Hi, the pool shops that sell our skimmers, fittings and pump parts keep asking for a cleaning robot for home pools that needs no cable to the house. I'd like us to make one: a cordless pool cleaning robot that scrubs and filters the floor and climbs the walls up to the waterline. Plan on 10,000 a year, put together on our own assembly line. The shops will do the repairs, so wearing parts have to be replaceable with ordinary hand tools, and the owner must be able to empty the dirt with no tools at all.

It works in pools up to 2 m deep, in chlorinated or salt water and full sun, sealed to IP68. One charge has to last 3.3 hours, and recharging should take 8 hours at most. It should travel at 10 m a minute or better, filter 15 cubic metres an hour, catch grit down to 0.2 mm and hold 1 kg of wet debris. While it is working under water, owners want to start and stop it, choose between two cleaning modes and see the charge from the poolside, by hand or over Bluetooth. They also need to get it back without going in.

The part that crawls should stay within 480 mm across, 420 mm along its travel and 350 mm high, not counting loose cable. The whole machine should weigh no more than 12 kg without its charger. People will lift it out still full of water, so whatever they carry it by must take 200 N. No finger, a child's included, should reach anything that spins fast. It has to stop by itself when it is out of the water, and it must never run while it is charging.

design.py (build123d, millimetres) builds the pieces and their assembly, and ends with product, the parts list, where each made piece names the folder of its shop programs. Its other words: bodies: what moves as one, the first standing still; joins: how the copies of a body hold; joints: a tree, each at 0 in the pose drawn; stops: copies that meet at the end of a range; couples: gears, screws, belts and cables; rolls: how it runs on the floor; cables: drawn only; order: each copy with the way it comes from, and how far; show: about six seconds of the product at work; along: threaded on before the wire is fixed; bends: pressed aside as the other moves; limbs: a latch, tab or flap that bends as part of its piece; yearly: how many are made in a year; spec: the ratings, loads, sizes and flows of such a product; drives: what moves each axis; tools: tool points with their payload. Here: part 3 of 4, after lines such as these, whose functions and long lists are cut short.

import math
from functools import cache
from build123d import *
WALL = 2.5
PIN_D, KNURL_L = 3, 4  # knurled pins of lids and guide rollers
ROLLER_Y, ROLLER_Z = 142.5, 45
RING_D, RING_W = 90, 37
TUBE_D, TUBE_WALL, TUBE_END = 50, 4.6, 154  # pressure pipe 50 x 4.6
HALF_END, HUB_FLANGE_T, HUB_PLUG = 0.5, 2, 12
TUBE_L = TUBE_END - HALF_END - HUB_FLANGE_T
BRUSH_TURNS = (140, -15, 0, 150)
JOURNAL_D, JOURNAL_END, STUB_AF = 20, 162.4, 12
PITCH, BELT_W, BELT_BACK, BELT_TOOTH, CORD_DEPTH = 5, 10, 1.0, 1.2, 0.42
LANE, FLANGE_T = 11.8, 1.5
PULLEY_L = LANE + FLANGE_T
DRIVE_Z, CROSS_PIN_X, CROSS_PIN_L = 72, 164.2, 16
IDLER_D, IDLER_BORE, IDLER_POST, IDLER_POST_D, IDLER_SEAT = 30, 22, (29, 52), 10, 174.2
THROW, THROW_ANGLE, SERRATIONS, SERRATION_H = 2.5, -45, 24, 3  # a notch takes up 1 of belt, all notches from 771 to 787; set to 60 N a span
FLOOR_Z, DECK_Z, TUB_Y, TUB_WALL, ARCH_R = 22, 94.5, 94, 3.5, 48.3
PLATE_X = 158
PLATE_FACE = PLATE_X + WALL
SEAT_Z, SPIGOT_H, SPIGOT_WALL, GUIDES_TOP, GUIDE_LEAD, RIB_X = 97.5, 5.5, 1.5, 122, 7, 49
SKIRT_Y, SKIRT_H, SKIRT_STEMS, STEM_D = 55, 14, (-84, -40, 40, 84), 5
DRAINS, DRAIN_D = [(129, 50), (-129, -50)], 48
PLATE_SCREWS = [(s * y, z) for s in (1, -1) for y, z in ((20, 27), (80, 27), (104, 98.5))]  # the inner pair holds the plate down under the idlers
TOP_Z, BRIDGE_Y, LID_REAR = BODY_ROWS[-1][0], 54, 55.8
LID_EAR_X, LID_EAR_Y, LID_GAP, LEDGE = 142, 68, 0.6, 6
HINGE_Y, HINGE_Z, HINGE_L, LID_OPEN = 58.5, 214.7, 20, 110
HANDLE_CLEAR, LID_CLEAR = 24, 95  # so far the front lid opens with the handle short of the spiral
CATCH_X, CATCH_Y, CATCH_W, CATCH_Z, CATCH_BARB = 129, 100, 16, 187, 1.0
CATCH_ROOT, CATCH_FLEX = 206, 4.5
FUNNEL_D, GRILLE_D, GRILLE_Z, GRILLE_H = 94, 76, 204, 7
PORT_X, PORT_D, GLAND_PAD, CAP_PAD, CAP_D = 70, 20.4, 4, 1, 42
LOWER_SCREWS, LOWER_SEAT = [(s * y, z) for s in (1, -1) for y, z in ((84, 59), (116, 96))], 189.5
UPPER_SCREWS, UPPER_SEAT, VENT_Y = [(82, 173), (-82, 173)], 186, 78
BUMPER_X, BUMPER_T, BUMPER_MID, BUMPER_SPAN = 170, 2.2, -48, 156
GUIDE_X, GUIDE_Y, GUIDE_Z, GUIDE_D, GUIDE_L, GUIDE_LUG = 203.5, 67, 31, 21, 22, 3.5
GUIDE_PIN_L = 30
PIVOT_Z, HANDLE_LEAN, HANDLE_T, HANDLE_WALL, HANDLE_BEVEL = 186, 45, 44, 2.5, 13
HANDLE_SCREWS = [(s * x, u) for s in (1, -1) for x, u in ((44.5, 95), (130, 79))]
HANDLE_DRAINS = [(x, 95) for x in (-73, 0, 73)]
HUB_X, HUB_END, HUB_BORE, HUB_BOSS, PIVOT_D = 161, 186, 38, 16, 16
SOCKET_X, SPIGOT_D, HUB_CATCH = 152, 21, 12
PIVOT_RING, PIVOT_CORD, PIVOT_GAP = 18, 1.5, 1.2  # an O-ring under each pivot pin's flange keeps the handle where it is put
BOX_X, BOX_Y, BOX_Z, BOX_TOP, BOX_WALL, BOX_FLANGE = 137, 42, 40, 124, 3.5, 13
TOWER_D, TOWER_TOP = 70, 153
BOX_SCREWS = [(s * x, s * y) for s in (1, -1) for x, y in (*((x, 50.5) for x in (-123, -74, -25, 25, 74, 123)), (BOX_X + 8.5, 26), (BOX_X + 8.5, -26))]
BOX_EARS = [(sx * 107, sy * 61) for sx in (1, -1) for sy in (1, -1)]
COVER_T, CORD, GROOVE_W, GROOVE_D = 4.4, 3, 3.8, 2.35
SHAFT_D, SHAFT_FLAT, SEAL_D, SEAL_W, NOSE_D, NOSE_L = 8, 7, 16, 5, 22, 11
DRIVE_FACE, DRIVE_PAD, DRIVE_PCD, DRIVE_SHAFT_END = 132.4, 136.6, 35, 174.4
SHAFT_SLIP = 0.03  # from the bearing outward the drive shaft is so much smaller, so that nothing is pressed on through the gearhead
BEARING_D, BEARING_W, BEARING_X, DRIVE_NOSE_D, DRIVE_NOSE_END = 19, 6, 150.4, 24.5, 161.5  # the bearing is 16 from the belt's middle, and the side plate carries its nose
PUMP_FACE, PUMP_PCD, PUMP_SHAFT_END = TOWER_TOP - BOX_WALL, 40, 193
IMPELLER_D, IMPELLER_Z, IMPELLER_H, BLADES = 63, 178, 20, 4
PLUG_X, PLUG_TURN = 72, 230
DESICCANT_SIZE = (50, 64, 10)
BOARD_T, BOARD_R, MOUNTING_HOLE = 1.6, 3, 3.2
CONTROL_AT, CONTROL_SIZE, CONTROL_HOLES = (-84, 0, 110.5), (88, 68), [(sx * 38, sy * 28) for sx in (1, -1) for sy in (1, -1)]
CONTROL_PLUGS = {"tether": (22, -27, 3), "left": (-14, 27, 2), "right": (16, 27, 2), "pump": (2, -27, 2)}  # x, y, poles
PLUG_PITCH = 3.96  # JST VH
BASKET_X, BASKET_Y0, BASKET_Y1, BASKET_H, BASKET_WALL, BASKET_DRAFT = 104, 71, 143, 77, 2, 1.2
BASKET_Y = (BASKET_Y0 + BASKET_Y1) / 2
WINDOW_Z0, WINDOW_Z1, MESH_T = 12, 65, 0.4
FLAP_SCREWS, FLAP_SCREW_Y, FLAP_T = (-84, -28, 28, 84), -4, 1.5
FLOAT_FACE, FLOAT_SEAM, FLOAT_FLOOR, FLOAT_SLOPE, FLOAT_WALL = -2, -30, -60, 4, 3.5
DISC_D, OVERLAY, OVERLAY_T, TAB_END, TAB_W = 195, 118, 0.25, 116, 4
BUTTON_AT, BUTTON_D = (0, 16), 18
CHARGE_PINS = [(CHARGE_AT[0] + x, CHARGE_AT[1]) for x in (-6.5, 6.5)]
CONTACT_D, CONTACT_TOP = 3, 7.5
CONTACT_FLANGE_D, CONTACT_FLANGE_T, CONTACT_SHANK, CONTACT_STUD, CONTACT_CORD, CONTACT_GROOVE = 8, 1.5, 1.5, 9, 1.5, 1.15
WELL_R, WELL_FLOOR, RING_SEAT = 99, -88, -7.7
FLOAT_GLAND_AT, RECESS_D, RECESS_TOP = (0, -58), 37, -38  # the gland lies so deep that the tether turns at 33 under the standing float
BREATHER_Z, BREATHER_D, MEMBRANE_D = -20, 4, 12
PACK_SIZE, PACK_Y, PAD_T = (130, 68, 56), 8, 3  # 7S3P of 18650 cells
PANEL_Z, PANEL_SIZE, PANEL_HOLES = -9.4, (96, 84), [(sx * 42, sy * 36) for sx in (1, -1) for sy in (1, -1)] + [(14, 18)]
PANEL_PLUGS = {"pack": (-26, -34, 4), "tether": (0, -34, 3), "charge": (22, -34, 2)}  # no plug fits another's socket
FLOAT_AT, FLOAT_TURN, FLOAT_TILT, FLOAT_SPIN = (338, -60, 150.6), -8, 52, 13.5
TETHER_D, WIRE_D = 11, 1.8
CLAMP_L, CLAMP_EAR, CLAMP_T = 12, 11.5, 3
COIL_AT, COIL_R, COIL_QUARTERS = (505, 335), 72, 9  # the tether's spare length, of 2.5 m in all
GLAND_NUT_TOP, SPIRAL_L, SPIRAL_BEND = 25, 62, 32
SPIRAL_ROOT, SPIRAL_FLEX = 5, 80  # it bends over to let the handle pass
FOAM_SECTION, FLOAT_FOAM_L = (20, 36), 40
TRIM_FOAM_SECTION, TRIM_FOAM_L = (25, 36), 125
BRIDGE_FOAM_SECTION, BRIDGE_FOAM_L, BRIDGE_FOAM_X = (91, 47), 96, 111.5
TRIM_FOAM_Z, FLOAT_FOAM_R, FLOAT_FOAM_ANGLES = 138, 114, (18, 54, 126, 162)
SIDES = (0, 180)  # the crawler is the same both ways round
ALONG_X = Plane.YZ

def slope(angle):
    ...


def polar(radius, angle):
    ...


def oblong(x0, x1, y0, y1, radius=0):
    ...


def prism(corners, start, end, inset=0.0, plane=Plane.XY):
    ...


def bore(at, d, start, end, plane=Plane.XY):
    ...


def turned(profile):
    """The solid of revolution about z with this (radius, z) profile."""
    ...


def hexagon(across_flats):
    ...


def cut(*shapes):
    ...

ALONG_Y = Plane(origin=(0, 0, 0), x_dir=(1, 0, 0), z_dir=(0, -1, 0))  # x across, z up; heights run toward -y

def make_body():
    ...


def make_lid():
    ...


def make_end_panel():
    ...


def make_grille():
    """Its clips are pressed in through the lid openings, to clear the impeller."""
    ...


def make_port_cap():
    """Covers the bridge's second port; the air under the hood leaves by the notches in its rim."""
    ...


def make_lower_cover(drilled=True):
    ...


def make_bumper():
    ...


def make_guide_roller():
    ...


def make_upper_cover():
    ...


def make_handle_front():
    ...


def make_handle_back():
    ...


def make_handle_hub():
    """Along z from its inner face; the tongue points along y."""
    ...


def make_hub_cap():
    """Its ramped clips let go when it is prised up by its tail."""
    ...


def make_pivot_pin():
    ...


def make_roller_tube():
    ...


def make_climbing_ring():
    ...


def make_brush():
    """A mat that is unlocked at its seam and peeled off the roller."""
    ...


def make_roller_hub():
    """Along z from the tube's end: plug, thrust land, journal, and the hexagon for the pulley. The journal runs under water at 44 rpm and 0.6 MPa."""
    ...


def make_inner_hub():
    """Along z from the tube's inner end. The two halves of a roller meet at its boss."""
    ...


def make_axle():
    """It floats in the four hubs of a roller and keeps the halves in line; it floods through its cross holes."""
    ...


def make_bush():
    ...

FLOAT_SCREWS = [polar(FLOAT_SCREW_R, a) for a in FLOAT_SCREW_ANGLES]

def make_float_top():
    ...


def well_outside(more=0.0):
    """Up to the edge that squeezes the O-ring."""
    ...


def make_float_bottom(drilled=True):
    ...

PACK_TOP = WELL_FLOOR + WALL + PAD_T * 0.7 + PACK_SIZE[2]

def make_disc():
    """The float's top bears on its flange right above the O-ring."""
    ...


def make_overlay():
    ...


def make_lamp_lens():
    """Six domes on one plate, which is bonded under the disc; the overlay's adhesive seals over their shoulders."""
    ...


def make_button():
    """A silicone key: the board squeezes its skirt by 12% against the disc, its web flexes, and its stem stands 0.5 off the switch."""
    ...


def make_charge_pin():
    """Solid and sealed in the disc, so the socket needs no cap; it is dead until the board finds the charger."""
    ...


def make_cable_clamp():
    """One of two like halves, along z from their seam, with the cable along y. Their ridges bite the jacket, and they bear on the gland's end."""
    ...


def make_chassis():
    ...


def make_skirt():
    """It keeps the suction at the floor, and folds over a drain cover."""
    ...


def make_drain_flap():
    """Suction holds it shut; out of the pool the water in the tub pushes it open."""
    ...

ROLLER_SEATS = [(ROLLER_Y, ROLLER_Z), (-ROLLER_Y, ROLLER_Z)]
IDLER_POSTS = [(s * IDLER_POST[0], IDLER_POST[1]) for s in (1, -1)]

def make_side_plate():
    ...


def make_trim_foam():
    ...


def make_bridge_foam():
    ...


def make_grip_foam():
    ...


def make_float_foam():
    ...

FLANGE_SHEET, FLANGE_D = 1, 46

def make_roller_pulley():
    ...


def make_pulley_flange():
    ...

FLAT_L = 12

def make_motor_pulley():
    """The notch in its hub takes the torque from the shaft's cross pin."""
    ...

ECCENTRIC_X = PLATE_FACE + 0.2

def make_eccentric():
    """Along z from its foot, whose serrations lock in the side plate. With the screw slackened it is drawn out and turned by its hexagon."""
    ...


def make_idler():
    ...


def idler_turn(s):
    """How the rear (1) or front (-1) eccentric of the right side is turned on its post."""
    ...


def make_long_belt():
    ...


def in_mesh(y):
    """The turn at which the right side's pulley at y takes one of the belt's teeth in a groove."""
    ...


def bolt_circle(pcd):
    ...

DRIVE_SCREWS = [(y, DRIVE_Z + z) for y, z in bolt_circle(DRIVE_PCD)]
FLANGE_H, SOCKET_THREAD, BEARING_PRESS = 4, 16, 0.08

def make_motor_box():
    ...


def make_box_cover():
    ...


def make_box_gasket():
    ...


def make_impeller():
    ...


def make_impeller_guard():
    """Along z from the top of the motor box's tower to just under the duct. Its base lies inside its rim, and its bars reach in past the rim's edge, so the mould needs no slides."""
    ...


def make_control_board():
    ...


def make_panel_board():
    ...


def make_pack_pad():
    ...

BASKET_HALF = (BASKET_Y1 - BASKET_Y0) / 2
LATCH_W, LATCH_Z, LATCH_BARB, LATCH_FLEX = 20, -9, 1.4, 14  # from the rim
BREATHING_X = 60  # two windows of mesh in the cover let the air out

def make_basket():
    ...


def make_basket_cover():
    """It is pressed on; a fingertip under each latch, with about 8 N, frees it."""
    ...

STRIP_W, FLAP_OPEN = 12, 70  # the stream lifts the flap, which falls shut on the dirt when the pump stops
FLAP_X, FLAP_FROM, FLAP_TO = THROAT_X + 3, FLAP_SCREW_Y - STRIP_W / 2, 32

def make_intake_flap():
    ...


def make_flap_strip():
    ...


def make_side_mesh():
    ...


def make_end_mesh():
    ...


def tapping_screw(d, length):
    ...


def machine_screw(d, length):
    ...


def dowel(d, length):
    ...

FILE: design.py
@cache
def knurled_pin(length):
    """The knurl at its far end is 3.25 across and bites into the plastic; it is drawn at 3.1"""
    r = PIN_D / 2
    knurl = [(*polar(r + (0.05 if k % 2 else -0.06), 15 * k), 0) for k in range(24)]
    with BuildPart() as pin:
        add(turned([(0, 0), (r - 0.3, 0), (r - 0.02, 0.3), (r - 0.02, length - KNURL_L), (0, length - KNURL_L)]))
        add(prism(knurl, length - KNURL_L, length))
    return pin.part


@cache
def nut(d, across_flats, height):
    with BuildPart() as plain:
        add(prism(hexagon(across_flats), 0, height))
        cut(bore((0, 0), d, -1, height + 1))
    return plain.part


WASHER_T, SHAFT_INSIDE = 1.2, 20
SPRING_D, SPRING_T, SPRING_FREE = 7, 0.2, 0.85
GASKET_T, GASKET_FITTED = 1.5, 1.2


@cache
def make_desiccant_bag():
    with BuildPart() as bag:
        Box(*DESICCANT_SIZE, align=(Align.CENTER, Align.CENTER, Align.MIN))
        fillet(bag.edges(), 4)
    return bag.part


@cache
def shaft_seal(outside, shaft=SHAFT_D):
    r, lip = outside / 2 + 0.08, shaft / 2
    with BuildPart() as seal:
        add(turned([(lip + 0.8, 0), (r - 0.4, 0), (r, 0.4), (r, SEAL_W), (r - 1.2, SEAL_W), (r - 1.2, 1.4), (lip + 1.6, 1.4), (lip + 1.6, SEAL_W - 0.6), (lip + 0.4, SEAL_W - 0.6), (lip, SEAL_W - 1.4)]))
    return seal.part


@cache
def plain_ring(inside, outside, height, edge=0.0):
    with BuildPart() as ring:
        add(turned([(inside / 2, 0), (outside / 2, 0), (outside / 2, height), (inside / 2, height)]))
        if edge:
            chamfer(ring.edges().filter_by(GeomType.CIRCLE).group_by(SortBy.RADIUS)[-1], edge)
    return ring.part


@cache
def make_hinge_washer():
    """Drawn free. Squeezed to the lid's gap it presses with 17 N; two hold 26 N mm, twice what the open lid's weight asks."""
    r, low, high = SPRING_D / 2 + 0.01, -SPRING_FREE / 2, SPRING_FREE / 2
    with BuildPart() as washer:
        with BuildSketch(Plane.XZ):
            with BuildLine():
                ThreePointArc((-r, high - SPRING_T), (0, low), (r, high - SPRING_T))
                ThreePointArc((-r, high), (0, low + SPRING_T), (r, high))
                for x in (r, -r):
                    Line((x, high - SPRING_T), (x, high))
            make_face()
        extrude(amount=r, both=True)
        Cylinder(SPRING_D / 2, 2, mode=Mode.INTERSECT)
        Hole(PIN_D / 2 + 0.1)
    return washer.part


@cache
def o_ring(inside, cord):
    with BuildPart() as ring:
        Torus((inside + cord) / 2, cord / 2)
    return ring.part


@cache
def make_membrane():
    """It lets the well breathe, and blows off if a cell vents."""
    with BuildPart() as membrane:
        add(well_outside(0.3) - well_outside())
        add(bore((0, BREATHER_Z), MEMBRANE_D, 5 - WELL_R, -WELL_R - 5, ALONG_Y), mode=Mode.INTERSECT)
    return membrane.part


NUT_H, TERMINAL_T, TERMINAL_L = 2.4, 0.6, 11


@cache
def make_ring_terminal():
    with BuildPart() as terminal:
        with BuildSketch():
            Circle(2.8)
            with Locations((0, -3.5)):
                Rectangle(3, 7)
            Circle(1.6, mode=Mode.SUBTRACT)
        extrude(amount=TERMINAL_T)
        add(bore((0, 1.6), 3.2, TERMINAL_L - 5, TERMINAL_L, ALONG_Y))
    return terminal.part


def motor_case(profile, pcd, tabs):
    """A motor whose face is at z = 0: pilot, tapped holes, and two tabs at its rear."""
    rear = profile[-1][1]
    with BuildPart() as case:
        add(turned([(0, 3), (SEAL_D / 2 - 0.4, 3), (SEAL_D / 2 - 0.04, 2.6), (SEAL_D / 2 - 0.04, 0), *profile, (8, rear), (8, rear - 3), (0, rear - 3)]))
        add([prism(oblong(x - 2.4, x + 2.4, y - 0.5, y + 0.5), rear + 1, rear - 5) for x, y in tabs])
        cut(bore((0, 0), SHAFT_D + 0.06, -SHAFT_INSIDE, 4), *(bore(at, 4, -10, 1) for at in bolt_circle(pcd)))
    return case.part


def motor_shaft(end, tapped, cross_hole=None, slip_from=None):
    with BuildPart() as shaft:
        add(bore((0, 0), SHAFT_D, -SHAFT_INSIDE, slip_from or end))
        if slip_from:
            add(bore((0, 0), SHAFT_D - SHAFT_SLIP, slip_from, end))
        chamfer(shaft.edges().sort_by(Axis.Z)[-1], 0.5)
        cut(bore((0, 0), 3, end - tapped, end + 1))
        cut(bore((0, cross_hole), PIN_D, -SHAFT_D, SHAFT_D, ALONG_X) if cross_hole else prism(oblong(-5, 5, SHAFT_FLAT - SHAFT_D / 2, 6), end - FLAT_L, end + 1))
    return shaft.part


DRIVE_L, DRIVE_TAPPED, DRIVE_TABS = 88, 7.5, [(-8, -15), (8, -15)]
PUMP_L, PUMP_TAPPED, PUMP_TABS = 85, 10, [(-16, 14), (-16, 21)]


@cache
def make_drive_motor():
    return motor_case([(20.5, 0), (21, -0.5), (21, -36), (20, -36), (20, -38), (22, -38), (22, -DRIVE_L + 5), (21.3, -DRIVE_L + 5), (21.3, -DRIVE_L)], DRIVE_PCD, DRIVE_TABS)


@cache
def make_drive_shaft():
    return motor_shaft(DRIVE_SHAFT_END - DRIVE_FACE, DRIVE_TAPPED, CROSS_PIN_X - DRIVE_FACE, BEARING_X - 2 - DRIVE_FACE)


@cache
def make_pump_motor():
    return motor_case([(27.5, 0), (28.5, -1), (28.5, -8), (28, -8), (28, -PUMP_L + 12), (28.5, -PUMP_L + 12), (28.5, -PUMP_L)], PUMP_PCD, PUMP_TABS)


@cache
def make_pump_shaft():
    return motor_shaft(PUMP_SHAFT_END - PUMP_FACE, PUMP_TAPPED)


SOCKET_IN, PLUG_AXIS, PLUG_REACH = 13, 24, 40


@cache
def make_box_socket():
    r = SOCKET_THREAD / 2
    with BuildPart() as socket:
        add(turned([(0, -SOCKET_IN), (r, -SOCKET_IN), (r, 0), (11, 0), (11, 3), (r, 3), (r, 13), (0, 13)]))
    return socket.part


@cache
def make_tether_plug():
    r = SOCKET_THREAD / 2
    with BuildPart() as plug:
        add(turned([(r, 4), (10.5, 4), (11, 4.5), (11, 17), (9.8, 18), (9.8, PLUG_AXIS + 7), (7, PLUG_AXIS + 10), (0, PLUG_AXIS + 10), (0, 13), (r, 13)]))
        add(Location(ALONG_X) * Pos(0, PLUG_AXIS) * turned([(0, 0), (8.5, 0), (8.5, PLUG_REACH - 10), (7.5, PLUG_REACH), (0, PLUG_REACH)]))
    return plug.part


GLAND_THREAD = 10


@cache
def make_gland():
    """M20 x 1.5, for cable of 6 to 12."""
    with BuildPart() as gland:
        add(turned([(0, -GLAND_THREAD), (10, -GLAND_THREAD), (10, 0), (13, 0), (13, 1), (11, 1), (11, 8), (13, 8), (13, 19), (12, GLAND_NUT_TOP - 2), (10.5, GLAND_NUT_TOP), (0, GLAND_NUT_TOP)]))
        add([prism(hexagon(25), 1, 6), Rot(Z=20) * prism(hexagon(25), 8, 17)])
        cut(bore((0, 0), TETHER_D + 0.3, -GLAND_THREAD - 1, GLAND_NUT_TOP + 1))
    return gland.part


def along_spiral(s):
    """The place s up the spiral's bent centre line."""
    radius = SPIRAL_L / math.radians(SPIRAL_BEND)
    return Pos(radius, 0, 0) * Rot(Y=SPIRAL_BEND * s / SPIRAL_L) * Pos(-radius, 0, 0)


@cache
def make_strain_relief():
    turns, collar = 7, 11
    hinge = Axis((SPIRAL_L / math.radians(SPIRAL_BEND), 0, 0), (0, 1, 0))
    with BuildPart() as relief:
        add(Solid.revolve(Face(Wire.make_circle(TETHER_D / 2 + 1.6)), SPIRAL_BEND, hinge))
        for k in range(turns):
            r = 12 - 0.35 * k
            add(along_spiral(4.2 + k * (SPIRAL_L - collar) / turns) * Rot(X=7) * turned([(0, -2.1), (r - 0.8, -2.1), (r, -1.3), (r, 1.3), (r - 0.8, 2.1), (0, 2.1)]))
        add(along_spiral(SPIRAL_L - collar / 2 + 0.5) * bore((0, 0), 19, 1.5 - collar / 2, collar / 2 + 0.5))
        cut(Solid.revolve(Face(Wire.make_circle(TETHER_D / 2 + 0.4)), SPIRAL_BEND + 3, hinge))
    return relief.part


@cache
def make_battery_pack():
    """21 cells in shrink wrap, with the protection board along one end of them."""
    length, width, height = PACK_SIZE
    with BuildPart() as pack:
        with BuildSketch(Plane.XZ):
            with Locations((0, height / 2)):
                RectangleRounded(length - 3, height - 3, 9)
                with GridLocations((length - 18.6) / 6, (height - 18.6) / 2, 7, 3):
                    Circle(9.28)
        extrude(amount=width / 2, both=True)
    return pack.part


# ---------------------------------------------------------------- where the copies stand

TURNS = [Rot(Z=turn) for turn in SIDES]
HANDLE_AT = Pos(0, 0, PIVOT_Z) * Rot(X=90 + HANDLE_LEAN)
AFLOAT = Pos(*FLOAT_AT) * Rot(Z=FLOAT_TURN) * Rot(X=FLOAT_TILT) * Rot(Z=FLOAT_SPIN)
BASKETS = [turn * Pos(0, -BASKET_Y, SEAT_Z) for turn in TURNS]
SPIRAL_AT = Pos(-PORT_X, 0, TOP_Z + GLAND_PAD + GLAND_NUT_TOP)
BRIDGE_GLAND = Pos(-PORT_X, 0, TOP_Z + GLAND_PAD)
FLOAT_GLAND = AFLOAT * Pos(*FLOAT_GLAND_AT, RECESS_TOP - GASKET_FITTED) * Rot(X=180)
CLAMPS = [gland * Pos(Z=-GLAND_THREAD - CLAMP_L / 2) * turn * Rot(X=90) for gland in (BRIDGE_GLAND, FLOAT_GLAND) for turn in TURNS]
CONTACTS = [AFLOAT * Pos(*at) for at in CHARGE_PINS]
TERMINALS = [place * Pos(Z=-WALL - NUT_H) * Rot(Z=60) * Rot(Y=180) for place in CONTACTS]
SOCKET_AT = Pos(PLUG_X, 0, BOX_TOP + GASKET_FITTED)
PLUG_AT = SOCKET_AT * Rot(Z=PLUG_TURN)
CONTROL = Pos(*CONTROL_AT) * Rot(X=180)
PANEL = AFLOAT * Pos(Z=PANEL_Z - BOARD_T)
UPWARD = Rot(X=180)


def on_side(y, z, x):
    """A place on the right side, with z pointing outward."""
    return Location(ALONG_X) * Pos(y, z, x)


def roller_ends(x, meshed=False):
    """Front right, front left, rear right, rear left."""
    return [turn * on_side(s * y, ROLLER_Z, x) * (in_mesh(s * y) if meshed else Pos()) for y in (-ROLLER_Y, ROLLER_Y) for turn, s in zip(TURNS, (1, -1))]


def eccentrics(x):
    """At the posts: right rear, right front, left front, left rear."""
    return [turn * on_side(*at, x) * Rot(Z=idler_turn(s)) for turn in TURNS for s, at in zip((1, -1), IDLER_POSTS)]


def drive_axes(x):
    """Right and left."""
    return [turn * on_side(0, DRIVE_Z, x) * in_mesh(0) for turn in TURNS]


def handle_ends(x):
    return [HANDLE_AT * Rot(Y=s * 90) * Pos(Z=x) for s in (1, -1)]


def on_basket_wall(half, angles):
    middle = (WINDOW_Z0 + WINDOW_Z1) / 2
    return [basket * Rot(Z=a) * Pos(half - BASKET_WALL - (BASKET_H - middle) * slope(BASKET_DRAFT), 0, middle) * Rot(Y=BASKET_DRAFT) for basket in BASKETS for a in angles]

DRIVES, PUMP_AT = [turn * on_side(0, DRIVE_Z, DRIVE_FACE) for turn in TURNS], Pos(Z=PUMP_FACE)
MOTOR_SEATS = [turn * on_side(*at, DRIVE_PAD) for turn in TURNS for at in DRIVE_SCREWS] + [Pos(*at, TOWER_TOP) for at in bolt_circle(PUMP_PCD)]
IDLERS = [place * Pos(X=THROW) for place in eccentrics(JOURNAL_END + FLANGE_T + 0.1)]
GUIDES = [turn * Pos(GUIDE_X, y, GUIDE_Z) * Rot(X=math.copysign(90, y)) for turn in TURNS for y in (-GUIDE_Y, GUIDE_Y)]
HINGES = [turn * on_side(y, HINGE_Z, LID_EAR_X) for turn in TURNS for y in (-HINGE_Y, HINGE_Y)]

if __name__ == "__main__":
    assembly = Compound(children=[
        Pos() * make_chassis(),  # Chassis-1
        *[Pos(*at, FLOOR_Z) * make_drain_flap() for at in DRAINS],  # Drain flap
        *[turn * Pos(0, -SKIRT_Y, FLOOR_Z) * make_skirt() for turn in TURNS],  # Skirt
        *[turn * make_side_plate() for turn in TURNS],  # Side plate
        *[turn * on_side(*at, PLATE_FACE) * tapping_screw(3.5, 16) for turn in TURNS for at in PLATE_SCREWS],  # Plate screw
        *[turn * Pos(PLATE_FACE + TRIM_FOAM_SECTION[0] / 2, s * (TRIM_FOAM_L + 1) / 2, TRIM_FOAM_Z) * Rot(X=90) * make_trim_foam() for turn in TURNS for s in (1, -1)],  # Trim foam
        Pos() * make_body(),  # Body-1
        *[turn * Pos(BRIDGE_FOAM_X, 0, TOP_Z - WALL - BRIDGE_FOAM_SECTION[0] / 2) * Rot(X=90) * Rot(Z=90) * make_bridge_foam() for turn in TURNS],  # Bridge foam
        *[turn * make_lid() for turn in TURNS],  # Lid
        *[place * Pos(Z=-11.5) * knurled_pin(HINGE_L) for place in HINGES],  # Hinge pin
        *[place * Pos(Z=LID_GAP / 2) * make_hinge_washer() for place in HINGES],  # Hinge washer
        *[turn * make_end_panel() for turn in TURNS],  # End panel
        Pos(Z=GRILLE_Z) * make_grille(),  # Grille-1
        Pos(PORT_X, 0, TOP_Z + CAP_PAD) * make_port_cap(),  # Port cap-1
        BRIDGE_GLAND * make_gland(),  # Spiral gland-1
        SPIRAL_AT * make_strain_relief(),  # Strain relief-1
        *[place * nut(20, 26, 6) for place in (BRIDGE_GLAND * Pos(Z=-WALL - 6), FLOAT_GLAND * Pos(Z=-GASKET_FITTED - WALL - 6))],  # Gland nut
        *[place * make_cable_clamp() for place in CLAMPS],  # Cable clamp
        *[place * Pos(-CLAMP_EAR, 0, CLAMP_T) * tapping_screw(2.9, 9.5) for place in CLAMPS],  # Clamp screw
        *[turn * make_lower_cover() for turn in TURNS],  # Lower cover
        *[turn * on_side(*at, LOWER_SEAT + WALL) * tapping_screw(3.5, 13) for turn in TURNS for at in LOWER_SCREWS],  # Lower cover screw
        *[turn * make_upper_cover() for turn in TURNS],  # Upper cover
        *[turn * on_side(*at, UPPER_SEAT + WALL) * tapping_screw(2.9, 9.5) for turn in TURNS for at in UPPER_SCREWS],  # Upper cover screw
        *[turn * on_side(s * ROLLER_Y, ROLLER_Z, BUMPER_X) * Rot(Z=90 + s * (BUMPER_MID - 90)) * make_bumper() for turn in TURNS for s in (-1, 1)],  # Bumper
        *[place * make_guide_roller() for place in GUIDES],  # Guide roller
        *[place * Pos(Z=-GUIDE_PIN_L / 2) * knurled_pin(GUIDE_PIN_L) for place in GUIDES],  # Guide pin
        HANDLE_AT * make_handle_front(),  # Handle front-1
        HANDLE_AT * make_handle_back(),  # Handle back-1
        *[HANDLE_AT * Pos(x, HANDLE_DRAINS[0][1] + 0.3, 0) * Rot(Y=90) * Rot(Z=90) * make_grip_foam() for x in (-70, -20, 20, 70)],  # Grip foam
        *[HANDLE_AT * Pos(*at, WALL) * tapping_screw(3.5, 13) for at in HANDLE_SCREWS],  # Handle screw
        *[place * make_handle_hub() for place in handle_ends(HUB_X)],  # Handle hub
        *[place * make_hub_cap() for place in handle_ends(HUB_END)],  # Hub cap
        *[place * make_pivot_pin() for place in handle_ends(SOCKET_X)],  # Pivot pin
        *[place * o_ring(PIVOT_RING, PIVOT_CORD) for place in handle_ends(HUB_X + HUB_BOSS + PIVOT_GAP / 2)],  # Pivot ring
        *[place * tapping_screw(4.2, 16) for place in handle_ends(SOCKET_X + 3)],  # Pivot screw
        *[place * make_roller_tube() for place in roller_ends(TUBE_END - TUBE_L)],  # Roller tube
        *[place * Rot(Z=a) * make_brush() for place, a in zip(roller_ends(HALF_END), BRUSH_TURNS)],  # Brush
        *[place * make_climbing_ring() for place in roller_ends(TUBE_END - RING_W)],  # Climbing ring
        *[place * make_roller_hub() for place in roller_ends(TUBE_END, meshed=True)],  # Roller hub
        *[place * UPWARD * make_inner_hub() for place in roller_ends(TUBE_END - TUBE_L)],  # Inner hub
        *[on_side(*at, 0) * make_axle() for at in reversed(ROLLER_SEATS)],  # Axle
        *[place * make_bush() for place in roller_ends(PLATE_FACE)],  # Bush
        *[place * make_roller_pulley() for place in roller_ends(JOURNAL_END, meshed=True)],  # Roller pulley
        *[place * make_pulley_flange() for place in roller_ends(JOURNAL_END + PULLEY_L)],  # Pulley flange
        *[place * tapping_screw(4.2, 16) for place in roller_ends(JOURNAL_END + PULLEY_L + FLANGE_SHEET)],  # Pulley screw
        *[turn * on_side(0, 0, JOURNAL_END + PULLEY_L - (LANE + BELT_W) / 2) * make_long_belt() for turn in TURNS],  # Long belt
        *[place * make_motor_pulley() for place in drive_axes(JOURNAL_END)],  # Motor pulley
        *[place * make_eccentric() for place in eccentrics(ECCENTRIC_X)],  # Eccentric
        *[place * make_idler() for place in IDLERS],  # Idler
        *[place * tapping_screw(4.2, 16) for place in eccentrics(IDLER_SEAT + WALL)],  # Idler screw
        Pos() * make_motor_box(),  # Motor box-1
        Pos(Z=BOX_Z) * make_box_cover(),  # Box cover-1
        Pos(Z=BOX_Z - GROOVE_D / 2) * make_box_gasket(),  # Box gasket-1
        *[Pos(*at, BOX_Z - COVER_T) * UPWARD * tapping_screw(3.5, 13) for at in BOX_SCREWS],  # Box screw
        *[Pos(*at, BOX_Z) * tapping_screw(3.5, 13) for at in BOX_EARS],  # Mounting screw
        *[place * make_drive_motor() for place in DRIVES],  # Drive motor
        *[place * make_drive_shaft() for place in drive_axes(DRIVE_FACE)],  # Drive shaft
        *[place * Rot(Y=90) * Pos(Z=-CROSS_PIN_L / 2) * dowel(PIN_D, CROSS_PIN_L) for place in drive_axes(CROSS_PIN_X)],  # Cross pin
        *[place * plain_ring(SHAFT_D, 11.5, BEARING_W) for place in drive_axes(BEARING_X)],  # Bearing inner ring
        *[place * plain_ring(12, BEARING_D, BEARING_W, 0.3) for place in drive_axes(BEARING_X)],  # Bearing outer ring
        *[place * shaft_seal(BEARING_D, SHAFT_D - SHAFT_SLIP) for place in drive_axes(DRIVE_NOSE_END - SEAL_W)],  # Outer seal
        PUMP_AT * make_pump_motor(),  # Pump motor-1
        PUMP_AT * make_pump_shaft(),  # Pump shaft-1
        *[face * Pos(Z=3) * shaft_seal(SEAL_D) for face in (*DRIVES, PUMP_AT, PUMP_AT * Pos(Z=SEAL_W))],  # Shaft seal
        *[place * plain_ring(4.1, 9, WASHER_T) for place in MOTOR_SEATS],  # Sealing washer
        *[place * Pos(Z=WASHER_T) * machine_screw(4, 12) for place in MOTOR_SEATS],  # Motor screw
        Pos(Z=IMPELLER_Z) * make_impeller(),  # Impeller-1
        Pos(Z=TOWER_TOP) * make_impeller_guard(),  # Impeller guard-1
        *[place * machine_screw(3, 8) for place in (*drive_axes(DRIVE_SHAFT_END + WALL), Pos(Z=PUMP_SHAFT_END + WALL))],  # Shaft screw
        CONTROL * make_control_board(),  # Control board-1
        *[place * tapping_screw(2.9, 9.5) for place in (CONTROL * Pos(*at, BOARD_T) for at in CONTROL_HOLES)],  # Control screw
        SOCKET_AT * make_box_socket(),  # Box socket-1
        SOCKET_AT * Pos(Z=-GASKET_T) * plain_ring(SOCKET_THREAD, 22, GASKET_T),  # Socket gasket-1
        Pos(Z=BOX_Z) * make_desiccant_bag(),  # Desiccant bag-1
        Pos(PLUG_X, 0, BOX_TOP - BOX_WALL - 5) * nut(SOCKET_THREAD, 20, 5),  # Socket nut-1
        PLUG_AT * make_tether_plug(),  # Tether plug-1
        *[place * make_basket() for place in BASKETS],  # Basket
        *[place * make_side_mesh() for place in on_basket_wall(BASKET_HALF, (90, 270))],  # Side mesh
        *[place * make_end_mesh() for place in on_basket_wall(BASKET_X, (0, 180))],  # End mesh
        *[place * Pos(Z=BASKET_WALL) * make_intake_flap() for place in BASKETS],  # Intake flap
        *[place * Pos(0, FLAP_SCREW_Y, BASKET_WALL + FLAP_T) * make_flap_strip() for place in BASKETS],  # Flap strip
        *[place * Pos(x, FLAP_SCREW_Y, 0) * UPWARD * tapping_screw(2.9, 9.5) for place in BASKETS for x in FLAP_SCREWS],  # Flap screw
        *[place * Pos(Z=BASKET_H) * make_basket_cover() for place in BASKETS],  # Basket cover
        *[place * Pos(x, 0, BASKET_H) * Rot(Y=-90) * make_end_mesh() for place in BASKETS for x in (BREATHING_X, -BREATHING_X)],  # End mesh
        AFLOAT * make_float_bottom(),  # Float bottom-1
        AFLOAT * make_membrane(),  # Membrane-1
        AFLOAT * make_float_top(),  # Float top-1
        *[AFLOAT * Pos(*at, FLOAT_SEAM - 3.5) * UPWARD * tapping_screw(3.5, 13) for at in FLOAT_SCREWS],  # Float screw
        *[AFLOAT * Pos(Z=FLOAT_FLOOR + FLOAT_WALL) * Rot(X=FLOAT_SLOPE) * Rot(Z=a) * Pos(FLOAT_FOAM_R, 0, FOAM_SECTION[1] / 2) * Rot(X=90) * make_float_foam() for a in FLOAT_FOAM_ANGLES],  # Float foam
        FLOAT_GLAND * make_gland(),  # Float gland-1
        FLOAT_GLAND * Pos(Z=-GASKET_T) * plain_ring(20, 26, GASKET_T),  # Gland gasket-1
        AFLOAT * Pos(0, PACK_Y, WELL_FLOOR + WALL) * make_pack_pad(),  # Pack pad-1
        AFLOAT * Pos(0, PACK_Y, PACK_TOP - PACK_SIZE[2]) * make_battery_pack(),  # Battery pack-1
        AFLOAT * make_disc(),  # Disc-1
        AFLOAT * Pos(Z=RING_SEAT - GROOVE_D / 2) * o_ring(2 * WELL_R - CORD, CORD),  # Well ring-1
        AFLOAT * Pos(Z=-OVERLAY_T) * make_overlay(),  # Overlay-1
        AFLOAT * Pos(Z=-WALL) * make_lamp_lens(),  # Lamp lens-1
        AFLOAT * Pos(*BUTTON_AT, -WALL) * make_button(),  # Button-1
        PANEL * make_panel_board(),  # Panel board-1
        *[PANEL * Pos(*at, 0) * UPWARD * tapping_screw(2.9, 8) for at in PANEL_HOLES],  # Panel screw
        *[place * make_charge_pin() for place in CONTACTS],  # Charge pin
        *[place * Pos(Z=-CONTACT_GROOVE / 2) * o_ring(CONTACT_D, CONTACT_CORD) for place in CONTACTS],  # Pin ring
        *[place * Pos(Z=-WALL - NUT_H - k * (NUT_H + TERMINAL_T)) * nut(CONTACT_D, 5.5, NUT_H) for k in (0, 1) for place in CONTACTS],  # Pin nut
        *[place * make_ring_terminal() for place in TERMINALS],  # Ring terminal
    ])


# ---------------------------------------------------------------- the product

BLUE, GREY, SLATE, DARK = "#3f7c9b plastic", "#c3c9c6 plastic", "#878d8f plastic", "#2b2b30 plastic"
WHITE, STEEL, FOAM = "white plastic", "stainless steel", "#e8e8e2 plastic"
X, Y, Z, DOWN = [1, 0, 0], [0, 1, 0], [0, 0, 1], [0, 0, -1]
OUT = [X, [-1, 0, 0]]
ENDS, HANDS = ["front", "rear"], ["right", "left"]
ROLLERS = [f"{end} {hand} roller" for end in ENDS for hand in HANDS]


def made(name, material, finish, **more):
    return {name: {"folder": name.lower().replace(" ", "_"), "material": material, "finish": finish, **more}}


def bought(name, what, finish=STEEL, **more):
    return {name: {"bought": what, "finish": finish, **more}}


def thread(male, d, pitch, start, end, at=(0, 0)):
    return {"male": male, "d": d, "pitch": pitch, "from": [*at, start], "to": [*at, end]}


def copies(name, *numbers):
    """Name-1 ... for the given numbers or ranges."""
    return [f"{name}-{k}" for n in numbers for k in ([n] if isinstance(n, int) else n)]


def point(place, *at):
    return [round(v, 2) for v in (place * Pos(*at)).position]


def way(place, *along):
    return [round(v, 4) for v in ((place * Pos(*along)).position - place.position).normalized()]


def put(names, side, travel):
    return {"put": [names] if isinstance(names, str) else names, "from": side, "travel": travel}


def cable(d, colour, *points):
    """Through points (place, position, direction)."""
    return {"d": d, "finish": f"{colour} rubber", "through": [["frame", point(place, *at), way(place, *along)] for place, at, along in points]}


def poles(plug):
    """The places of a plug's pins along its row."""
    return [(k - (plug[2] - 1) / 2) * PLUG_PITCH for k in range(plug[2])]


# The motors are catalogue frames, ordered with a 16 mm pilot and a long shaft with a tapped end and a cross hole or a flat; the drives' shafts are ground to e7 from the bearing outward.
DRIVE_UNIT = "brushed DC geared motor 24 V 12 W, 42 mm, 42:1, 72 rpm, 1.2 N m, ball bearings, 8 mm stainless shaft"
PUMP_UNIT = "brushed DC motor 24 V 45 W, 57 mm, 2800 rpm, 0.15 N m, ball bearings, 8 mm stainless shaft"
SPIRAL_UNIT = "cable gland M20 x 1.5 IP68 with spiral strain relief, for cable of 6 to 12"
GLAND_THREADS = [thread(True, 20, 1.5, 0, -GLAND_THREAD)]

PIECES = {
    **made("Chassis", "ABS", "#3c3a3c plastic"),
    **made("Side plate", "ABS", DARK),
    **made("Body", "ASA", BLUE),
    **made("Lid", "ASA", GREY),
    **made("End panel", "ASA", "#b6bbbc plastic"),
    **made("Grille", "PP", "black plastic"),
    **made("Port cap", "PC", "#cbc6de plastic"),
    **made("Lower cover", "ASA", GREY),
    **made("Upper cover", "ASA", GREY),
    **made("Bumper", "TPE", "#38363e plastic"),
    **made("Guide roller", "acetal (POM)", WHITE),
    **made("Handle front", "ASA", BLUE),
    **made("Handle back", "ASA", BLUE),
    **made("Handle hub", "ASA", BLUE),
    **made("Hub cap", "ASA", GREY),
    **made("Pivot pin", "acetal (POM)", WHITE),
    **made("Trim foam", "foam", FOAM),  # these four are rigid closed-cell PVC foam
    **made("Bridge foam", "foam", FOAM),
    **made("Grip foam", "foam", FOAM),
    **made("Float foam", "foam", FOAM),
    **made("Drain flap", "rubber EPDM", "black rubber"),
    **made("Skirt", "rubber EPDM", "black rubber"),
    **made("Roller tube", "PVC", "#8a8f94 plastic"),
    **made("Brush", "TPE", "#c8c39a plastic"),
    **made("Climbing ring", "foam", "#98949e plastic"),  # PVA sponge, which soaks full
    **made("Roller hub", "PVC", DARK),
    **made("Inner hub", "PVC", DARK),
    **made("Axle", "stainless steel 316", STEEL),
    **made("Bush", "acetal (POM)", WHITE),
    **made("Roller pulley", "acetal (POM)", WHITE),
    **made("Motor pulley", "acetal (POM)", WHITE),
    **made("Idler", "acetal (POM)", WHITE),
    **made("Eccentric", "PVC", DARK),
    **made("Pulley flange", "stainless steel 316", STEEL),
    **made("Motor box", "PP-GF30", "black plastic"),
    **made("Box cover", "PP-GF30", "black plastic"),
    **made("Box gasket", "rubber EPDM", "black rubber"),
    **made("Impeller", "PP-GF30", DARK),
    **made("Impeller guard", "PP", "black plastic"),
    **made("Control board", "FR4", "green plastic"),
    **made("Basket", "PP", "#e6e2c8 plastic"),
    **made("Basket cover", "PP", "#e6e2c8 plastic"),
    **made("Flap strip", "PP", "#e6e2c8 plastic"),
    **made("Intake flap", "silicone", "#dfe6ea plastic"),
    **made("Float bottom", "ASA", SLATE),
    **made("Float top", "ASA", SLATE),
    **made("Disc", "ASA", "#245c88 plastic"),
    **made("Overlay", "PET", "#6aa8c6 plastic"),
    **made("Lamp lens", "PC", "#4a5670 plastic"),
    **made("Button", "silicone", WHITE),
    **made("Charge pin", "stainless steel 316", STEEL, threads=[thread(True, CONTACT_D, 0.5, -CONTACT_STUD, -CONTACT_SHANK - 0.3)]),
    **made("Cable clamp", "PP-GF30", "black plastic"),
    **made("Pack pad", "foam", DARK),
    **made("Panel board", "FR4", "green plastic"),
    **bought("Drive motor", DRIVE_UNIT, material="steel", grams=620, threads=[thread(False, 4, 0.7, 0, -10, at) for at in bolt_circle(DRIVE_PCD)]),
    **bought("Drive shaft", DRIVE_UNIT, material="stainless steel 316", threads=[thread(False, 3, 0.5, DRIVE_SHAFT_END - DRIVE_FACE, DRIVE_SHAFT_END - DRIVE_FACE - DRIVE_TAPPED)]),
    **bought("Pump motor", PUMP_UNIT, material="steel", grams=930, threads=[thread(False, 4, 0.7, 0, -10, at) for at in bolt_circle(PUMP_PCD)]),
    **bought("Pump shaft", PUMP_UNIT, material="stainless steel 316", threads=[thread(False, 3, 0.5, PUMP_SHAFT_END - PUMP_FACE, PUMP_SHAFT_END - PUMP_FACE - PUMP_TAPPED)]),
    **bought("Shaft seal", "radial lip seal 8 x 16 x 5, FKM", "black rubber", material="rubber FKM", grams=2),
    **bought("Outer seal", "radial lip seal 8 x 19 x 5, FKM", "black rubber", material="rubber FKM", grams=2.5),
    **bought("Bearing inner ring", "BEARING 698"),
    **bought("Bearing outer ring", "BEARING 698"),
    **bought("Sealing washer", "bonded seal washer M4, stainless steel and EPDM", material="stainless steel 316", grams=0.4),
    **bought("Socket gasket", "flat gasket 16 x 22 x 1.5, EPDM", "black rubber", material="rubber EPDM"),
    **bought("Gland gasket", "flat gasket 20 x 26 x 1.5, EPDM", "black rubber", material="rubber EPDM"),
    **bought("Membrane", "self-adhesive vent patch 12, ePTFE membrane on a polyester backing, IP68", WHITE, material="PET", grams=0.05),
    **bought("Desiccant bag", "felt sachet of silica gel, 20 g", WHITE, material="felt", grams=20),
    **bought("Long belt", "toothed belt 10 T5 780, aramid-corded polyurethane", "#c8924a plastic", material="TPU", grams=17),
    **bought("Side mesh", "PP filter mesh, 180 micron", WHITE, material="PP", grams=2),
    **bought("End mesh", "PP filter mesh, 180 micron, short", WHITE, material="PP", grams=0.6),
    **bought("Spiral gland", SPIRAL_UNIT, "black plastic", material="PA6", grams=12, threads=GLAND_THREADS),
    **bought("Strain relief", SPIRAL_UNIT, "black plastic", material="TPU", grams=10),
    **bought("Float gland", "cable gland M20 x 1.5 IP68, for cable of 6 to 12", "black plastic", material="PA6", grams=12, threads=GLAND_THREADS),
    **bought("Gland nut", "lock nut M20 x 1.5, polyamide", "black plastic", material="PA6", grams=2, threads=[thread(False, 20, 1.5, 0, 6)]),
    **bought("Box socket", "keyed panel socket M16 IP68 with O-ring, 3 poles 10 A", "black plastic", material="PA6", grams=9, threads=[thread(True, SOCKET_THREAD, 1.5, 0, -SOCKET_IN), thread(True, SOCKET_THREAD, 1.5, 4, 13)]),
    **bought("Socket nut", "lock nut M16 x 1.5, polyamide", "black plastic", material="PA6", grams=1, threads=[thread(False, SOCKET_THREAD, 1.5, 0, 5)]),
    **bought("Tether plug", "keyed right-angle cable plug M16 IP68 with locking ring and screw terminals, 3 poles 10 A", "#2a6fc0 plastic", material="PA6", grams=18, threads=[thread(False, SOCKET_THREAD, 1.5, 4, 13)]),
    **bought("Battery pack", "lithium-ion battery pack 7S3P 25.9 V 10.5 Ah 10 A, with protection board and thermistor", "#2f62b5 plastic", grams=1080),
    **bought("Well ring", "ORING 195x3", "black rubber", material="rubber EPDM"),  # 50 Shore A
    **bought("Pivot ring", f"ORING {PIVOT_RING}x{PIVOT_CORD}", "black rubber", material="rubber EPDM"),
    **bought("Pin ring", f"ORING {CONTACT_D}x{CONTACT_CORD}", "black rubber", material="rubber EPDM"),
    **bought("Ring terminal", "crimp ring terminal M3, 0.5 to 1 mm2, tinned copper", material="copper", grams=0.4),
    **bought("Hinge washer", f"curved spring washer 3.2 x {SPRING_D} x {SPRING_T}, free height {SPRING_FREE}, 68 N/mm, spring-hard stainless steel", material="stainless steel 316", flexible=True),
    **bought("Hinge pin", f"knurled pin {PIN_D} x {HINGE_L}, stainless steel", material="stainless steel 316"),
    **bought("Guide pin", f"knurled pin {PIN_D} x {GUIDE_PIN_L}, stainless steel", material="stainless steel 316"),
    # All pins, screws and nuts below are A4 stainless; the machine screws come with a locking patch
    **bought("Cross pin", f"ISO2338 {PIN_D}x{CROSS_PIN_L}"),
    **bought("Motor screw", "ISO7045 M4x12"),
    **bought("Shaft screw", "ISO7045 M3x8"),
    **bought("Pin nut", "ISO4032 M3"),
    **bought("Plate screw", "TAPPING 3.5x16"),
    **bought("Lower cover screw", "TAPPING 3.5x13"),
    **bought("Handle screw", "TAPPING 3.5x13"),
    **bought("Box screw", "TAPPING 3.5x13"),
    **bought("Mounting screw", "TAPPING 3.5x13"),
    **bought("Float screw", "TAPPING 3.5x13"),
    **bought("Upper cover screw", "TAPPING 2.9x9.5"),
    **bought("Control screw", "TAPPING 2.9x9.5"),
    **bought("Clamp screw", "TAPPING 2.9x9.5"),
    **bought("Flap screw", "TAPPING 2.9x9.5"),
    **bought("Panel screw", "TAPPING 2.9x8"),
    **bought("Pivot screw", "TAPPING 4.2x16"),
    **bought("Pulley screw", "TAPPING 4.2x16"),
    **bought("Idler screw", "TAPPING 4.2x16"),
}

PAIRS, FOUR = [(1, 2), (3, 4)], range(1, 5)
BASKET_OUT, BASKET_FREE = 90, 120  # lifted so far, its latches are in reach; then it is clear of the body
BODIES = {"frame": ["Chassis-1"], "impeller": ["Pump shaft-1", "Impeller-1", "Shaft screw-3"], "spiral": ["Strain relief-1"]}
BODIES["handle"] = ["Handle front-1", "Handle back-1", *copies("Handle hub", 1, 2), *copies("Hub cap", 1, 2), *copies("Grip foam", FOUR), *copies("Handle screw", FOUR)]
JOINS = [["Grille-1", "Body-1", "snap"], ["Port cap-1", "Body-1", "snap"], ["Overlay-1", "Disc-1", "glue"], ["Button-1", "Disc-1", "press"], ["Desiccant bag-1", "Box cover-1", "press"], ["Impeller guard-1", "Motor box-1", "press"]]
JOINS += [["Lamp lens-1", on, "glue"] for on in ("Disc-1", "Overlay-1")] + [[c, "Float bottom-1", "glue"] for c in ("Pack pad-1", "Membrane-1")]
JOINTS = [
    {"name": "pump", "type": "hinge", "on": "frame", "moves": "impeller", "at": [0, 0, TOWER_TOP], "axis": Z},
    {"name": "spiral", "type": "hinge", "on": "frame", "moves": "spiral", "at": point(SPIRAL_AT, 0, 0, SPIRAL_ROOT), "axis": Y, "range": [0, SPIRAL_FLEX], "flexes": "Strain relief-1"},  # it bends along its whole length
    {"name": "handle", "type": "hinge", "on": "frame", "moves": "handle", "at": [0, 0, PIVOT_Z], "axis": OUT[1], "range": [0, 2 * HANDLE_LEAN], "after": {"spiral": SPIRAL_FLEX}, "holds_by": ["Pivot ring-1", "Handle hub-1"]},
]
STOPS = [{"joint": "handle", "at": at, "between": [half, "Upper cover-1"]} for at, half in ((0, "Handle front-1"), (2 * HANDLE_LEAN, "Handle back-1"))]
LIMBS, COUPLES = [], []
for n, (hand, pair, turn) in enumerate(zip(HANDS, PAIRS, TURNS), 1):
    drive, belt, pulley = f"{hand} drive", f"Long belt-{n}", f"Motor pulley-{n}"
    BODIES[f"{hand} shaft"] = [f"{name}-{n}" for name in ("Drive shaft", "Cross pin", "Bearing inner ring", "Motor pulley", "Shaft screw")]
    JOINS += [[f"{name}-{n}", on, "press"] for name, on in (("Cross pin", f"Drive shaft-{n}"), ("Bearing outer ring", "Motor box-1"), ("Outer seal", "Motor box-1"))]
    JOINS += [[f"Bearing inner ring-{n}", f"Drive shaft-{n}", "glue"]]  # a slip fit with medium-strength retaining compound and activator; the press bears on the outer ring only
    JOINS += [[c, f"Side plate-{n}", "glue"] for c in copies("Trim foam", pair)]
    JOINTS += [{"name": drive, "type": "hinge", "on": "frame", "moves": f"{hand} shaft", "at": point(turn, BEARING_X, 0, DRIVE_Z), "axis": X}]
    COUPLES += [{"follows": f"{end} {hand} roller", "drive": drive, "between": [f"Roller pulley-{k}", pulley], "belt": belt} for end, k in zip(ENDS, (n, n + 2))]
    COUPLES += [{"follows": f"idler {k}", "drive": drive, "between": [f"Idler-{k}", pulley], "belt": belt, "crossed": True} for k in pair]
for n, (end, pair, turn) in enumerate(zip(ENDS, PAIRS, TURNS), 1):
    basket = BASKETS[n - 1]
    BODIES[f"{end} lid"] = [f"Lid-{n}"]
    BODIES[f"{end} basket"] = [f"Basket-{n}", f"Intake flap-{n}", f"Flap strip-{n}", *copies("Flap screw", range(4 * n - 3, 4 * n + 1)), *copies("Side mesh", pair), *copies("End mesh", pair)]
    BODIES[f"{end} basket cover"] = [f"Basket cover-{n}", *(f"End mesh-{k + 4}" for k in pair)]
    JOINS += [[c, f"Basket-{n}", "weld"] for c in copies("Side mesh", pair) + copies("End mesh", pair)] + [[f"End mesh-{k + 4}", f"Basket cover-{n}", "weld"] for k in pair]
    JOINS += [[f"Drain flap-{n}", "Chassis-1", "snap"], [f"Skirt-{n}", "Chassis-1", "snap"], [f"Hub cap-{n}", f"Handle hub-{n}", "snap"], [f"Bridge foam-{n}", "Body-1", "glue"], [f"Pivot ring-{n}", f"Pivot pin-{n}", "press"]]
    JOINS += [[c, f"Lower cover-{n}", how] for name, how in (("Bumper", "snap"), ("Guide pin", "press")) for c in copies(name, pair)]
    catches, latches = ([f"{end} {name} {k}" for k in (1, 2)] for name in ("catch", "latch"))
    LIMBS += [{"name": name, "of": f"Lid-{n}", "box": [[s * CATCH_X - 3, -CATCH_Y - CATCH_W, CATCH_Z - 2], [s * CATCH_X + 3, -CATCH_Y + CATCH_W, CATCH_ROOT]], "at": point(turn, s * (CATCH_X - 1), -CATCH_Y, CATCH_ROOT), "axis": way(turn, 0, s, 0), "range": [0, CATCH_FLEX]} for name, s in zip(catches, (1, -1))]
    LIMBS += [{"name": name, "of": f"Basket cover-{n}", "box": [[s * (BASKET_X + 4) - 4, -LATCH_W, -24], [s * (BASKET_X + 4) + 4, LATCH_W, -0.5]], "at": point(basket, s * (BASKET_X + 1), 0, BASKET_H - 0.5), "axis": way(turn, 0, -s, 0), "range": [0, LATCH_FLEX]} for name, s in zip(latches, (1, -1))]
    root = FLAP_SCREW_Y + STRIP_W / 2 + FLAP_T
    LIMBS += [{"name": f"{end} flap", "of": f"Intake flap-{n}", "box": [[-FLAP_X - 1, root, -1], [FLAP_X + 1, FLAP_TO + 1, FLAP_T + 1]], "at": point(basket, 0, root, BASKET_WALL + FLAP_T), "axis": way(turn, 1, 0, 0), "range": [0, FLAP_OPEN]}]
    unlatched = dict.fromkeys(catches, CATCH_FLEX)
    opened = {**unlatched, "handle": HANDLE_CLEAR, "front lid": LID_CLEAR} if end == "front" else {**unlatched, "rear lid": LID_OPEN}
    JOINTS += [
        {"name": f"{end} lid", "type": "hinge", "on": "frame", "moves": f"{end} lid", "at": point(turn, 0, -HINGE_Y, HINGE_Z), "axis": way(turn, -1, 0, 0), "range": [0, LID_OPEN], "after": {**unlatched, "handle": 2 * HANDLE_LEAN * (end == "front")}, "holds_by": [f"Hinge washer-{n}", f"Lid-{n}"]},
        {"name": f"{end} basket", "type": "slide", "on": "frame", "moves": f"{end} basket", "at": point(basket, 0, 0, 0), "axis": Z, "range": [0, BASKET_FREE], "comes_out": True, "holds_by": "hand", "after": opened},
        {"name": f"{end} basket cover", "type": "slide", "on": f"{end} basket", "moves": f"{end} basket cover", "at": point(basket, 0, 0, BASKET_H), "axis": Z, "range": [0, 25], "comes_out": True, "holds_by": [f"Basket cover-{n}", f"Basket-{n}"], "after": {**opened, f"{end} basket": BASKET_OUT, **dict.fromkeys(latches, LATCH_FLEX)}},
    ]
    STOPS += [{"joint": f"{end} lid", "at": at, "between": [f"Lid-{n}", "Body-1"]} for at in (0, LID_OPEN)]
    STOPS += [{"joint": f"{end} basket", "at": 0, "between": [f"Basket-{n}", "Chassis-1"]}, {"joint": f"{end} basket cover", "at": 0, "between": [f"Basket cover-{n}", f"Basket-{n}"]}]
for n, (roller, hub, idler, guide) in enumerate(zip(ROLLERS, roller_ends(PLATE_X), IDLERS, GUIDES), 1):
    BODIES[roller] = [f"{name}-{n}" for name in ("Roller tube", "Brush", "Climbing ring", "Roller hub", "Inner hub", "Roller pulley", "Pulley flange", "Pulley screw")] + [f"Axle-{(n + 1) // 2}"] * (n % 2)
    BODIES[f"idler {n}"], BODIES[f"guide roller {n}"] = [f"Idler-{n}"], [f"Guide roller-{n}"]
    JOINTS += [{"name": name, "type": "hinge", "on": "frame", "moves": name, "at": point(place, 0, 0, 0), "axis": axis} for name, place, axis in ((roller, hub, X), (f"idler {n}", idler, X), (f"guide roller {n}", guide, Y))]
    JOINS += [[f"{name}-{n}", f"Roller tube-{n}", how] for name, how in (("Brush", "press"), ("Climbing ring", "press"), ("Roller hub", "glue"), ("Inner hub", "glue"))]
    JOINS += [[f"Hinge pin-{n}", "Body-1", "press"], [f"Shaft seal-{n}", "Motor box-1", "press"], [f"Float foam-{n}", "Float bottom-1", "glue"], [f"Grip foam-{n}", "Handle back-1", "glue"]]

# Supply: the pack gives 25.9 V, 10 A at most, by four wires (plus, minus, and two of its thermistor) to the panel board's 7.5 A fuse.
#   Charge pins: 29.4 V 2 A, by two wires to the panel board's charge switch; the controller closes it only between 0 and 45 C, and starts no drive while it finds the charger.
#   Panel board: 3.3 V, 25 mA for its controller, radio, six lamps and the button, and under 0.1 mA asleep; at the button, the controller opens the high-side switch and so cuts all drives.
#   Tether: switched 25.9 V, return and one data core, 1.5 mm2, to the sealed plug and on by three wires to the control board's 6.3 A fuse.
#   Control board: 3.3 V, 10 mA for its controller and the tilt and heading sensor, which sits on the board.
#   Drive motors: an H-bridge each, 0.45 A running, two wires each; the limit of 0.85 A holds the torque to 1.5 N m, 118 N on seven of the belt's teeth.
#   Pump motor: low-side transistor with shunt, 2.1 A running, two wires; the controller stops it when the current tells of air or a jam.
HERE, CORES = Pos(), ("red", "black", "white", "white")
BACKWARD, CLAMP_END = (0, -1, 0), -GLAND_THREAD - CLAMP_L
COIL = [(Pos(*COIL_AT, TETHER_D * (0.55 + 0.28 * k)) * Rot(Z=90 * k), (COIL_R, 0, 0), BACKWARD) for k in range(COIL_QUARTERS, -1, -1)]
INSIDE = [(PLUG_AT, (PLUG_REACH, 0, PLUG_AXIS), X), (HERE, (0, -51, 147), OUT[1]), (HERE, (-53, -21, 156), (-6, 7, 5)), (BRIDGE_GLAND, (0, 0, CLAMP_END), Z)]
TETHER = cable(
    TETHER_D, "#9896a0",
    *INSIDE, (SPIRAL_AT, (0, 0, 0), Z), (SPIRAL_AT * along_spiral(SPIRAL_L + 1), (0, 0, 0), Z),
    (HERE, (45, 18, 351), (9.5, 2.7, 0.2)), (HERE, (211, 80, 312), (8.5, 3.8, -3.4)), (HERE, (409, 185, 223), (7, 5.5, -4)), (HERE, (426, 275, 160), (-4, 7, -6)), (HERE, (430, 370, 75), (4, 6, -6)),
    *COIL,
    (HERE, (607, 200, 6), BACKWARD), (HERE, (560, 130, 6), (-8, -5, 0)), (HERE, (420, 72, 7), (-9, -4, 0)), (FLOAT_GLAND, (0, 0, GLAND_NUT_TOP), DOWN), (FLOAT_GLAND, (0, 0, CLAMP_END), DOWN),
)

TETHER["through"][len(INSIDE) + 1][0] = "spiral"
CABLES = [TETHER]
for name, plug in CONTROL_PLUGS.items():
    y, face = -plug[1], CONTROL_AT[2] - BOARD_T
    for k, offset in enumerate(poles(plug)):
        x, low = CONTROL_AT[0] + plug[0] + offset, 84 - 2.5 * k
        start = {
            "tether": lambda: [(SOCKET_AT, (offset, 0, -SOCKET_IN), DOWN), (HERE, (PLUG_X - 14 + offset, 14, 100), (-1, 1, 0)), (HERE, (25, 33, 101 - 2.5 * k), OUT[1]), (HERE, (-25, 33, low), OUT[1])],
            "right": lambda: [(DRIVES[0], (*DRIVE_TABS[k], -DRIVE_L - 5), DOWN), (HERE, (24, -22 + 8 * k, 54), (-1, -1, 0)), (HERE, (-30, -32, 66 - 3 * k), (-1, 0, 0.5))],
            "left": lambda: [(DRIVES[1], (*DRIVE_TABS[k], -DRIVE_L - 5), DOWN), (HERE, (-32 - 2 * k, -18, 56 - 3 * k), BACKWARD), (HERE, (-50, -30, 56 - 3 * k), OUT[1])],
            "pump": lambda: [(PUMP_AT, (*PUMP_TABS[k], -PUMP_L - 5), (-1, 0, -1)), (HERE, (-40, 29, 54 + 3 * k), OUT[1])],
        }[name]()
        CABLES += [cable(WIRE_D, CORES[k], *start, (HERE, (x + 10, y * 1.1, low - 2), OUT[1]), (HERE, (x, y, 94), Z), (HERE, (x, y, face), Z))]
for name, plug in PANEL_PLUGS.items():  # the loops let the disc stand 80 off the well while it is plugged in
    for k, offset in enumerate(poles(plug)):
        x, y = plug[0] + offset, plug[1]
        start = {
            "pack": lambda: [(AFLOAT, (offset - 52, PACK_Y - PACK_SIZE[1] / 2, -40), BACKWARD), (AFLOAT, (offset - 52, -60, -55), DOWN), (AFLOAT, (offset - 44, -50, -76), Y), (AFLOAT, (x - 4, y - 1, -55), Z)],
            "tether": lambda: [(FLOAT_GLAND, (0, offset * 0.6, CLAMP_END), DOWN), (AFLOAT, (14, -58 - offset * 0.6, -8), X), (AFLOAT, (48, -58 - offset * 0.6, -48), DOWN), (AFLOAT, (38 + offset, -48, -76), (-1, 1, 0)), (AFLOAT, (27 + offset, -34, -55), Z), (AFLOAT, (x + 10, -31, -33 + offset / 2), OUT[1])],
            "charge": lambda: [(TERMINALS[k], (0, -TERMINAL_L, 1.6), BACKWARD), (AFLOAT, (22 + 13 * k, -84 + 2 * k, -22), (2, 1, -2)), (AFLOAT, (31 + offset, -52, -38), (-1, 3, 0))],
        }[name]()
        CABLES += [cable(WIRE_D, CORES[k], *start, (PANEL, (x, y, -12), Z), (PANEL, (x, y, 0), Z))]

FACE, BACK = way(AFLOAT, 0, 0, 1), way(AFLOAT, 0, 0, -1)
GRIP_FRONT = way(HANDLE_AT, 0, 0, 1)


def clamp_steps(n, side):
    """Two halves are screwed together round the tether, and drawn up to the gland."""
    (a, b), out = PAIRS[n - 1], [way(place, 0, 0, 1) for place in CLAMPS]
    return [{"group": f"clamp {n}", "steps": [{"put": [f"Cable clamp-{a}"]}, put(f"Cable clamp-{b}", out[b - 1], 10), *(put(f"Clamp screw-{k}", out[k - 1], 15) for k in (a, b))]}, put(f"@clamp {n}", *side)]


ORDER = [
    {"group": "motor unit", "steps": [
        {"put": ["Motor box-1"]},
        put("Socket gasket-1", Z, 10), put("Box socket-1", Z, 25), put("Socket nut-1", DOWN, 90),
        put("Control board-1", DOWN, 80), put(copies("Control screw", FOUR), DOWN, 90),
        *({"put": [f"Drive motor-{n}", f"Drive shaft-{n}"], "path": [[-44 * side[0], 0, 0], [0, 0, -70]]} for n, side in enumerate(OUT, 1)),
        put(["Pump motor-1", "Pump shaft-1"], DOWN, 170),
        *(put([f"{name}-{n}" for name in names], side, 45) for n, side in enumerate(OUT, 1) for names in (["Shaft seal"], ["Bearing inner ring", "Bearing outer ring"], ["Outer seal"])),
        put("Shaft seal-3", Z, 45), put("Shaft seal-4", Z, 45),
        *(put(copies(name, range(4 * n - 3, 4 * n + 1)), side, travel) for n, side in enumerate([*OUT, Z], 1) for name, travel in (("Sealing washer", 45), ("Motor screw", 55))),
        {"group": "box cover", "steps": [{"put": ["Box cover-1"]}, put("Box gasket-1", Z, 10), put("Desiccant bag-1", Z, 10)]},
        put("@box cover", DOWN, 15), put(copies("Box screw", range(1, len(BOX_SCREWS) + 1)), DOWN, 20),
        put("Impeller guard-1", Z, 50), put("Impeller-1", Z, 25), put("Shaft screw-3", Z, 20), *(put(f"Cross pin-{n}", way(place, 1, 0, 0), 15) for n, place in enumerate(drive_axes(0), 1)),
    ]},
    {"put": ["Chassis-1"]},
    put(copies("Drain flap", 1, 2), DOWN, 15), put(copies("Skirt", 1, 2), DOWN, 15),
    put("@motor unit", Z, 110), put(copies("Mounting screw", FOUR), Z, 100), put("Tether plug-1", Z, 30),
    put(copies("End panel", 1, 2), Z, 50),
    {"group": "body", "steps": [
        {"put": ["Body-1"]},
        put(["Spiral gland-1", "Strain relief-1"], Z, 20), put("Gland nut-1", DOWN, 130), *clamp_steps(1, (DOWN, 130)), put("Port cap-1", Z, 15), put("Grille-1", Z, 35), put(copies("Bridge foam", 1, 2), DOWN, 130),
    ]},
    put("@body", Z, 120),
]
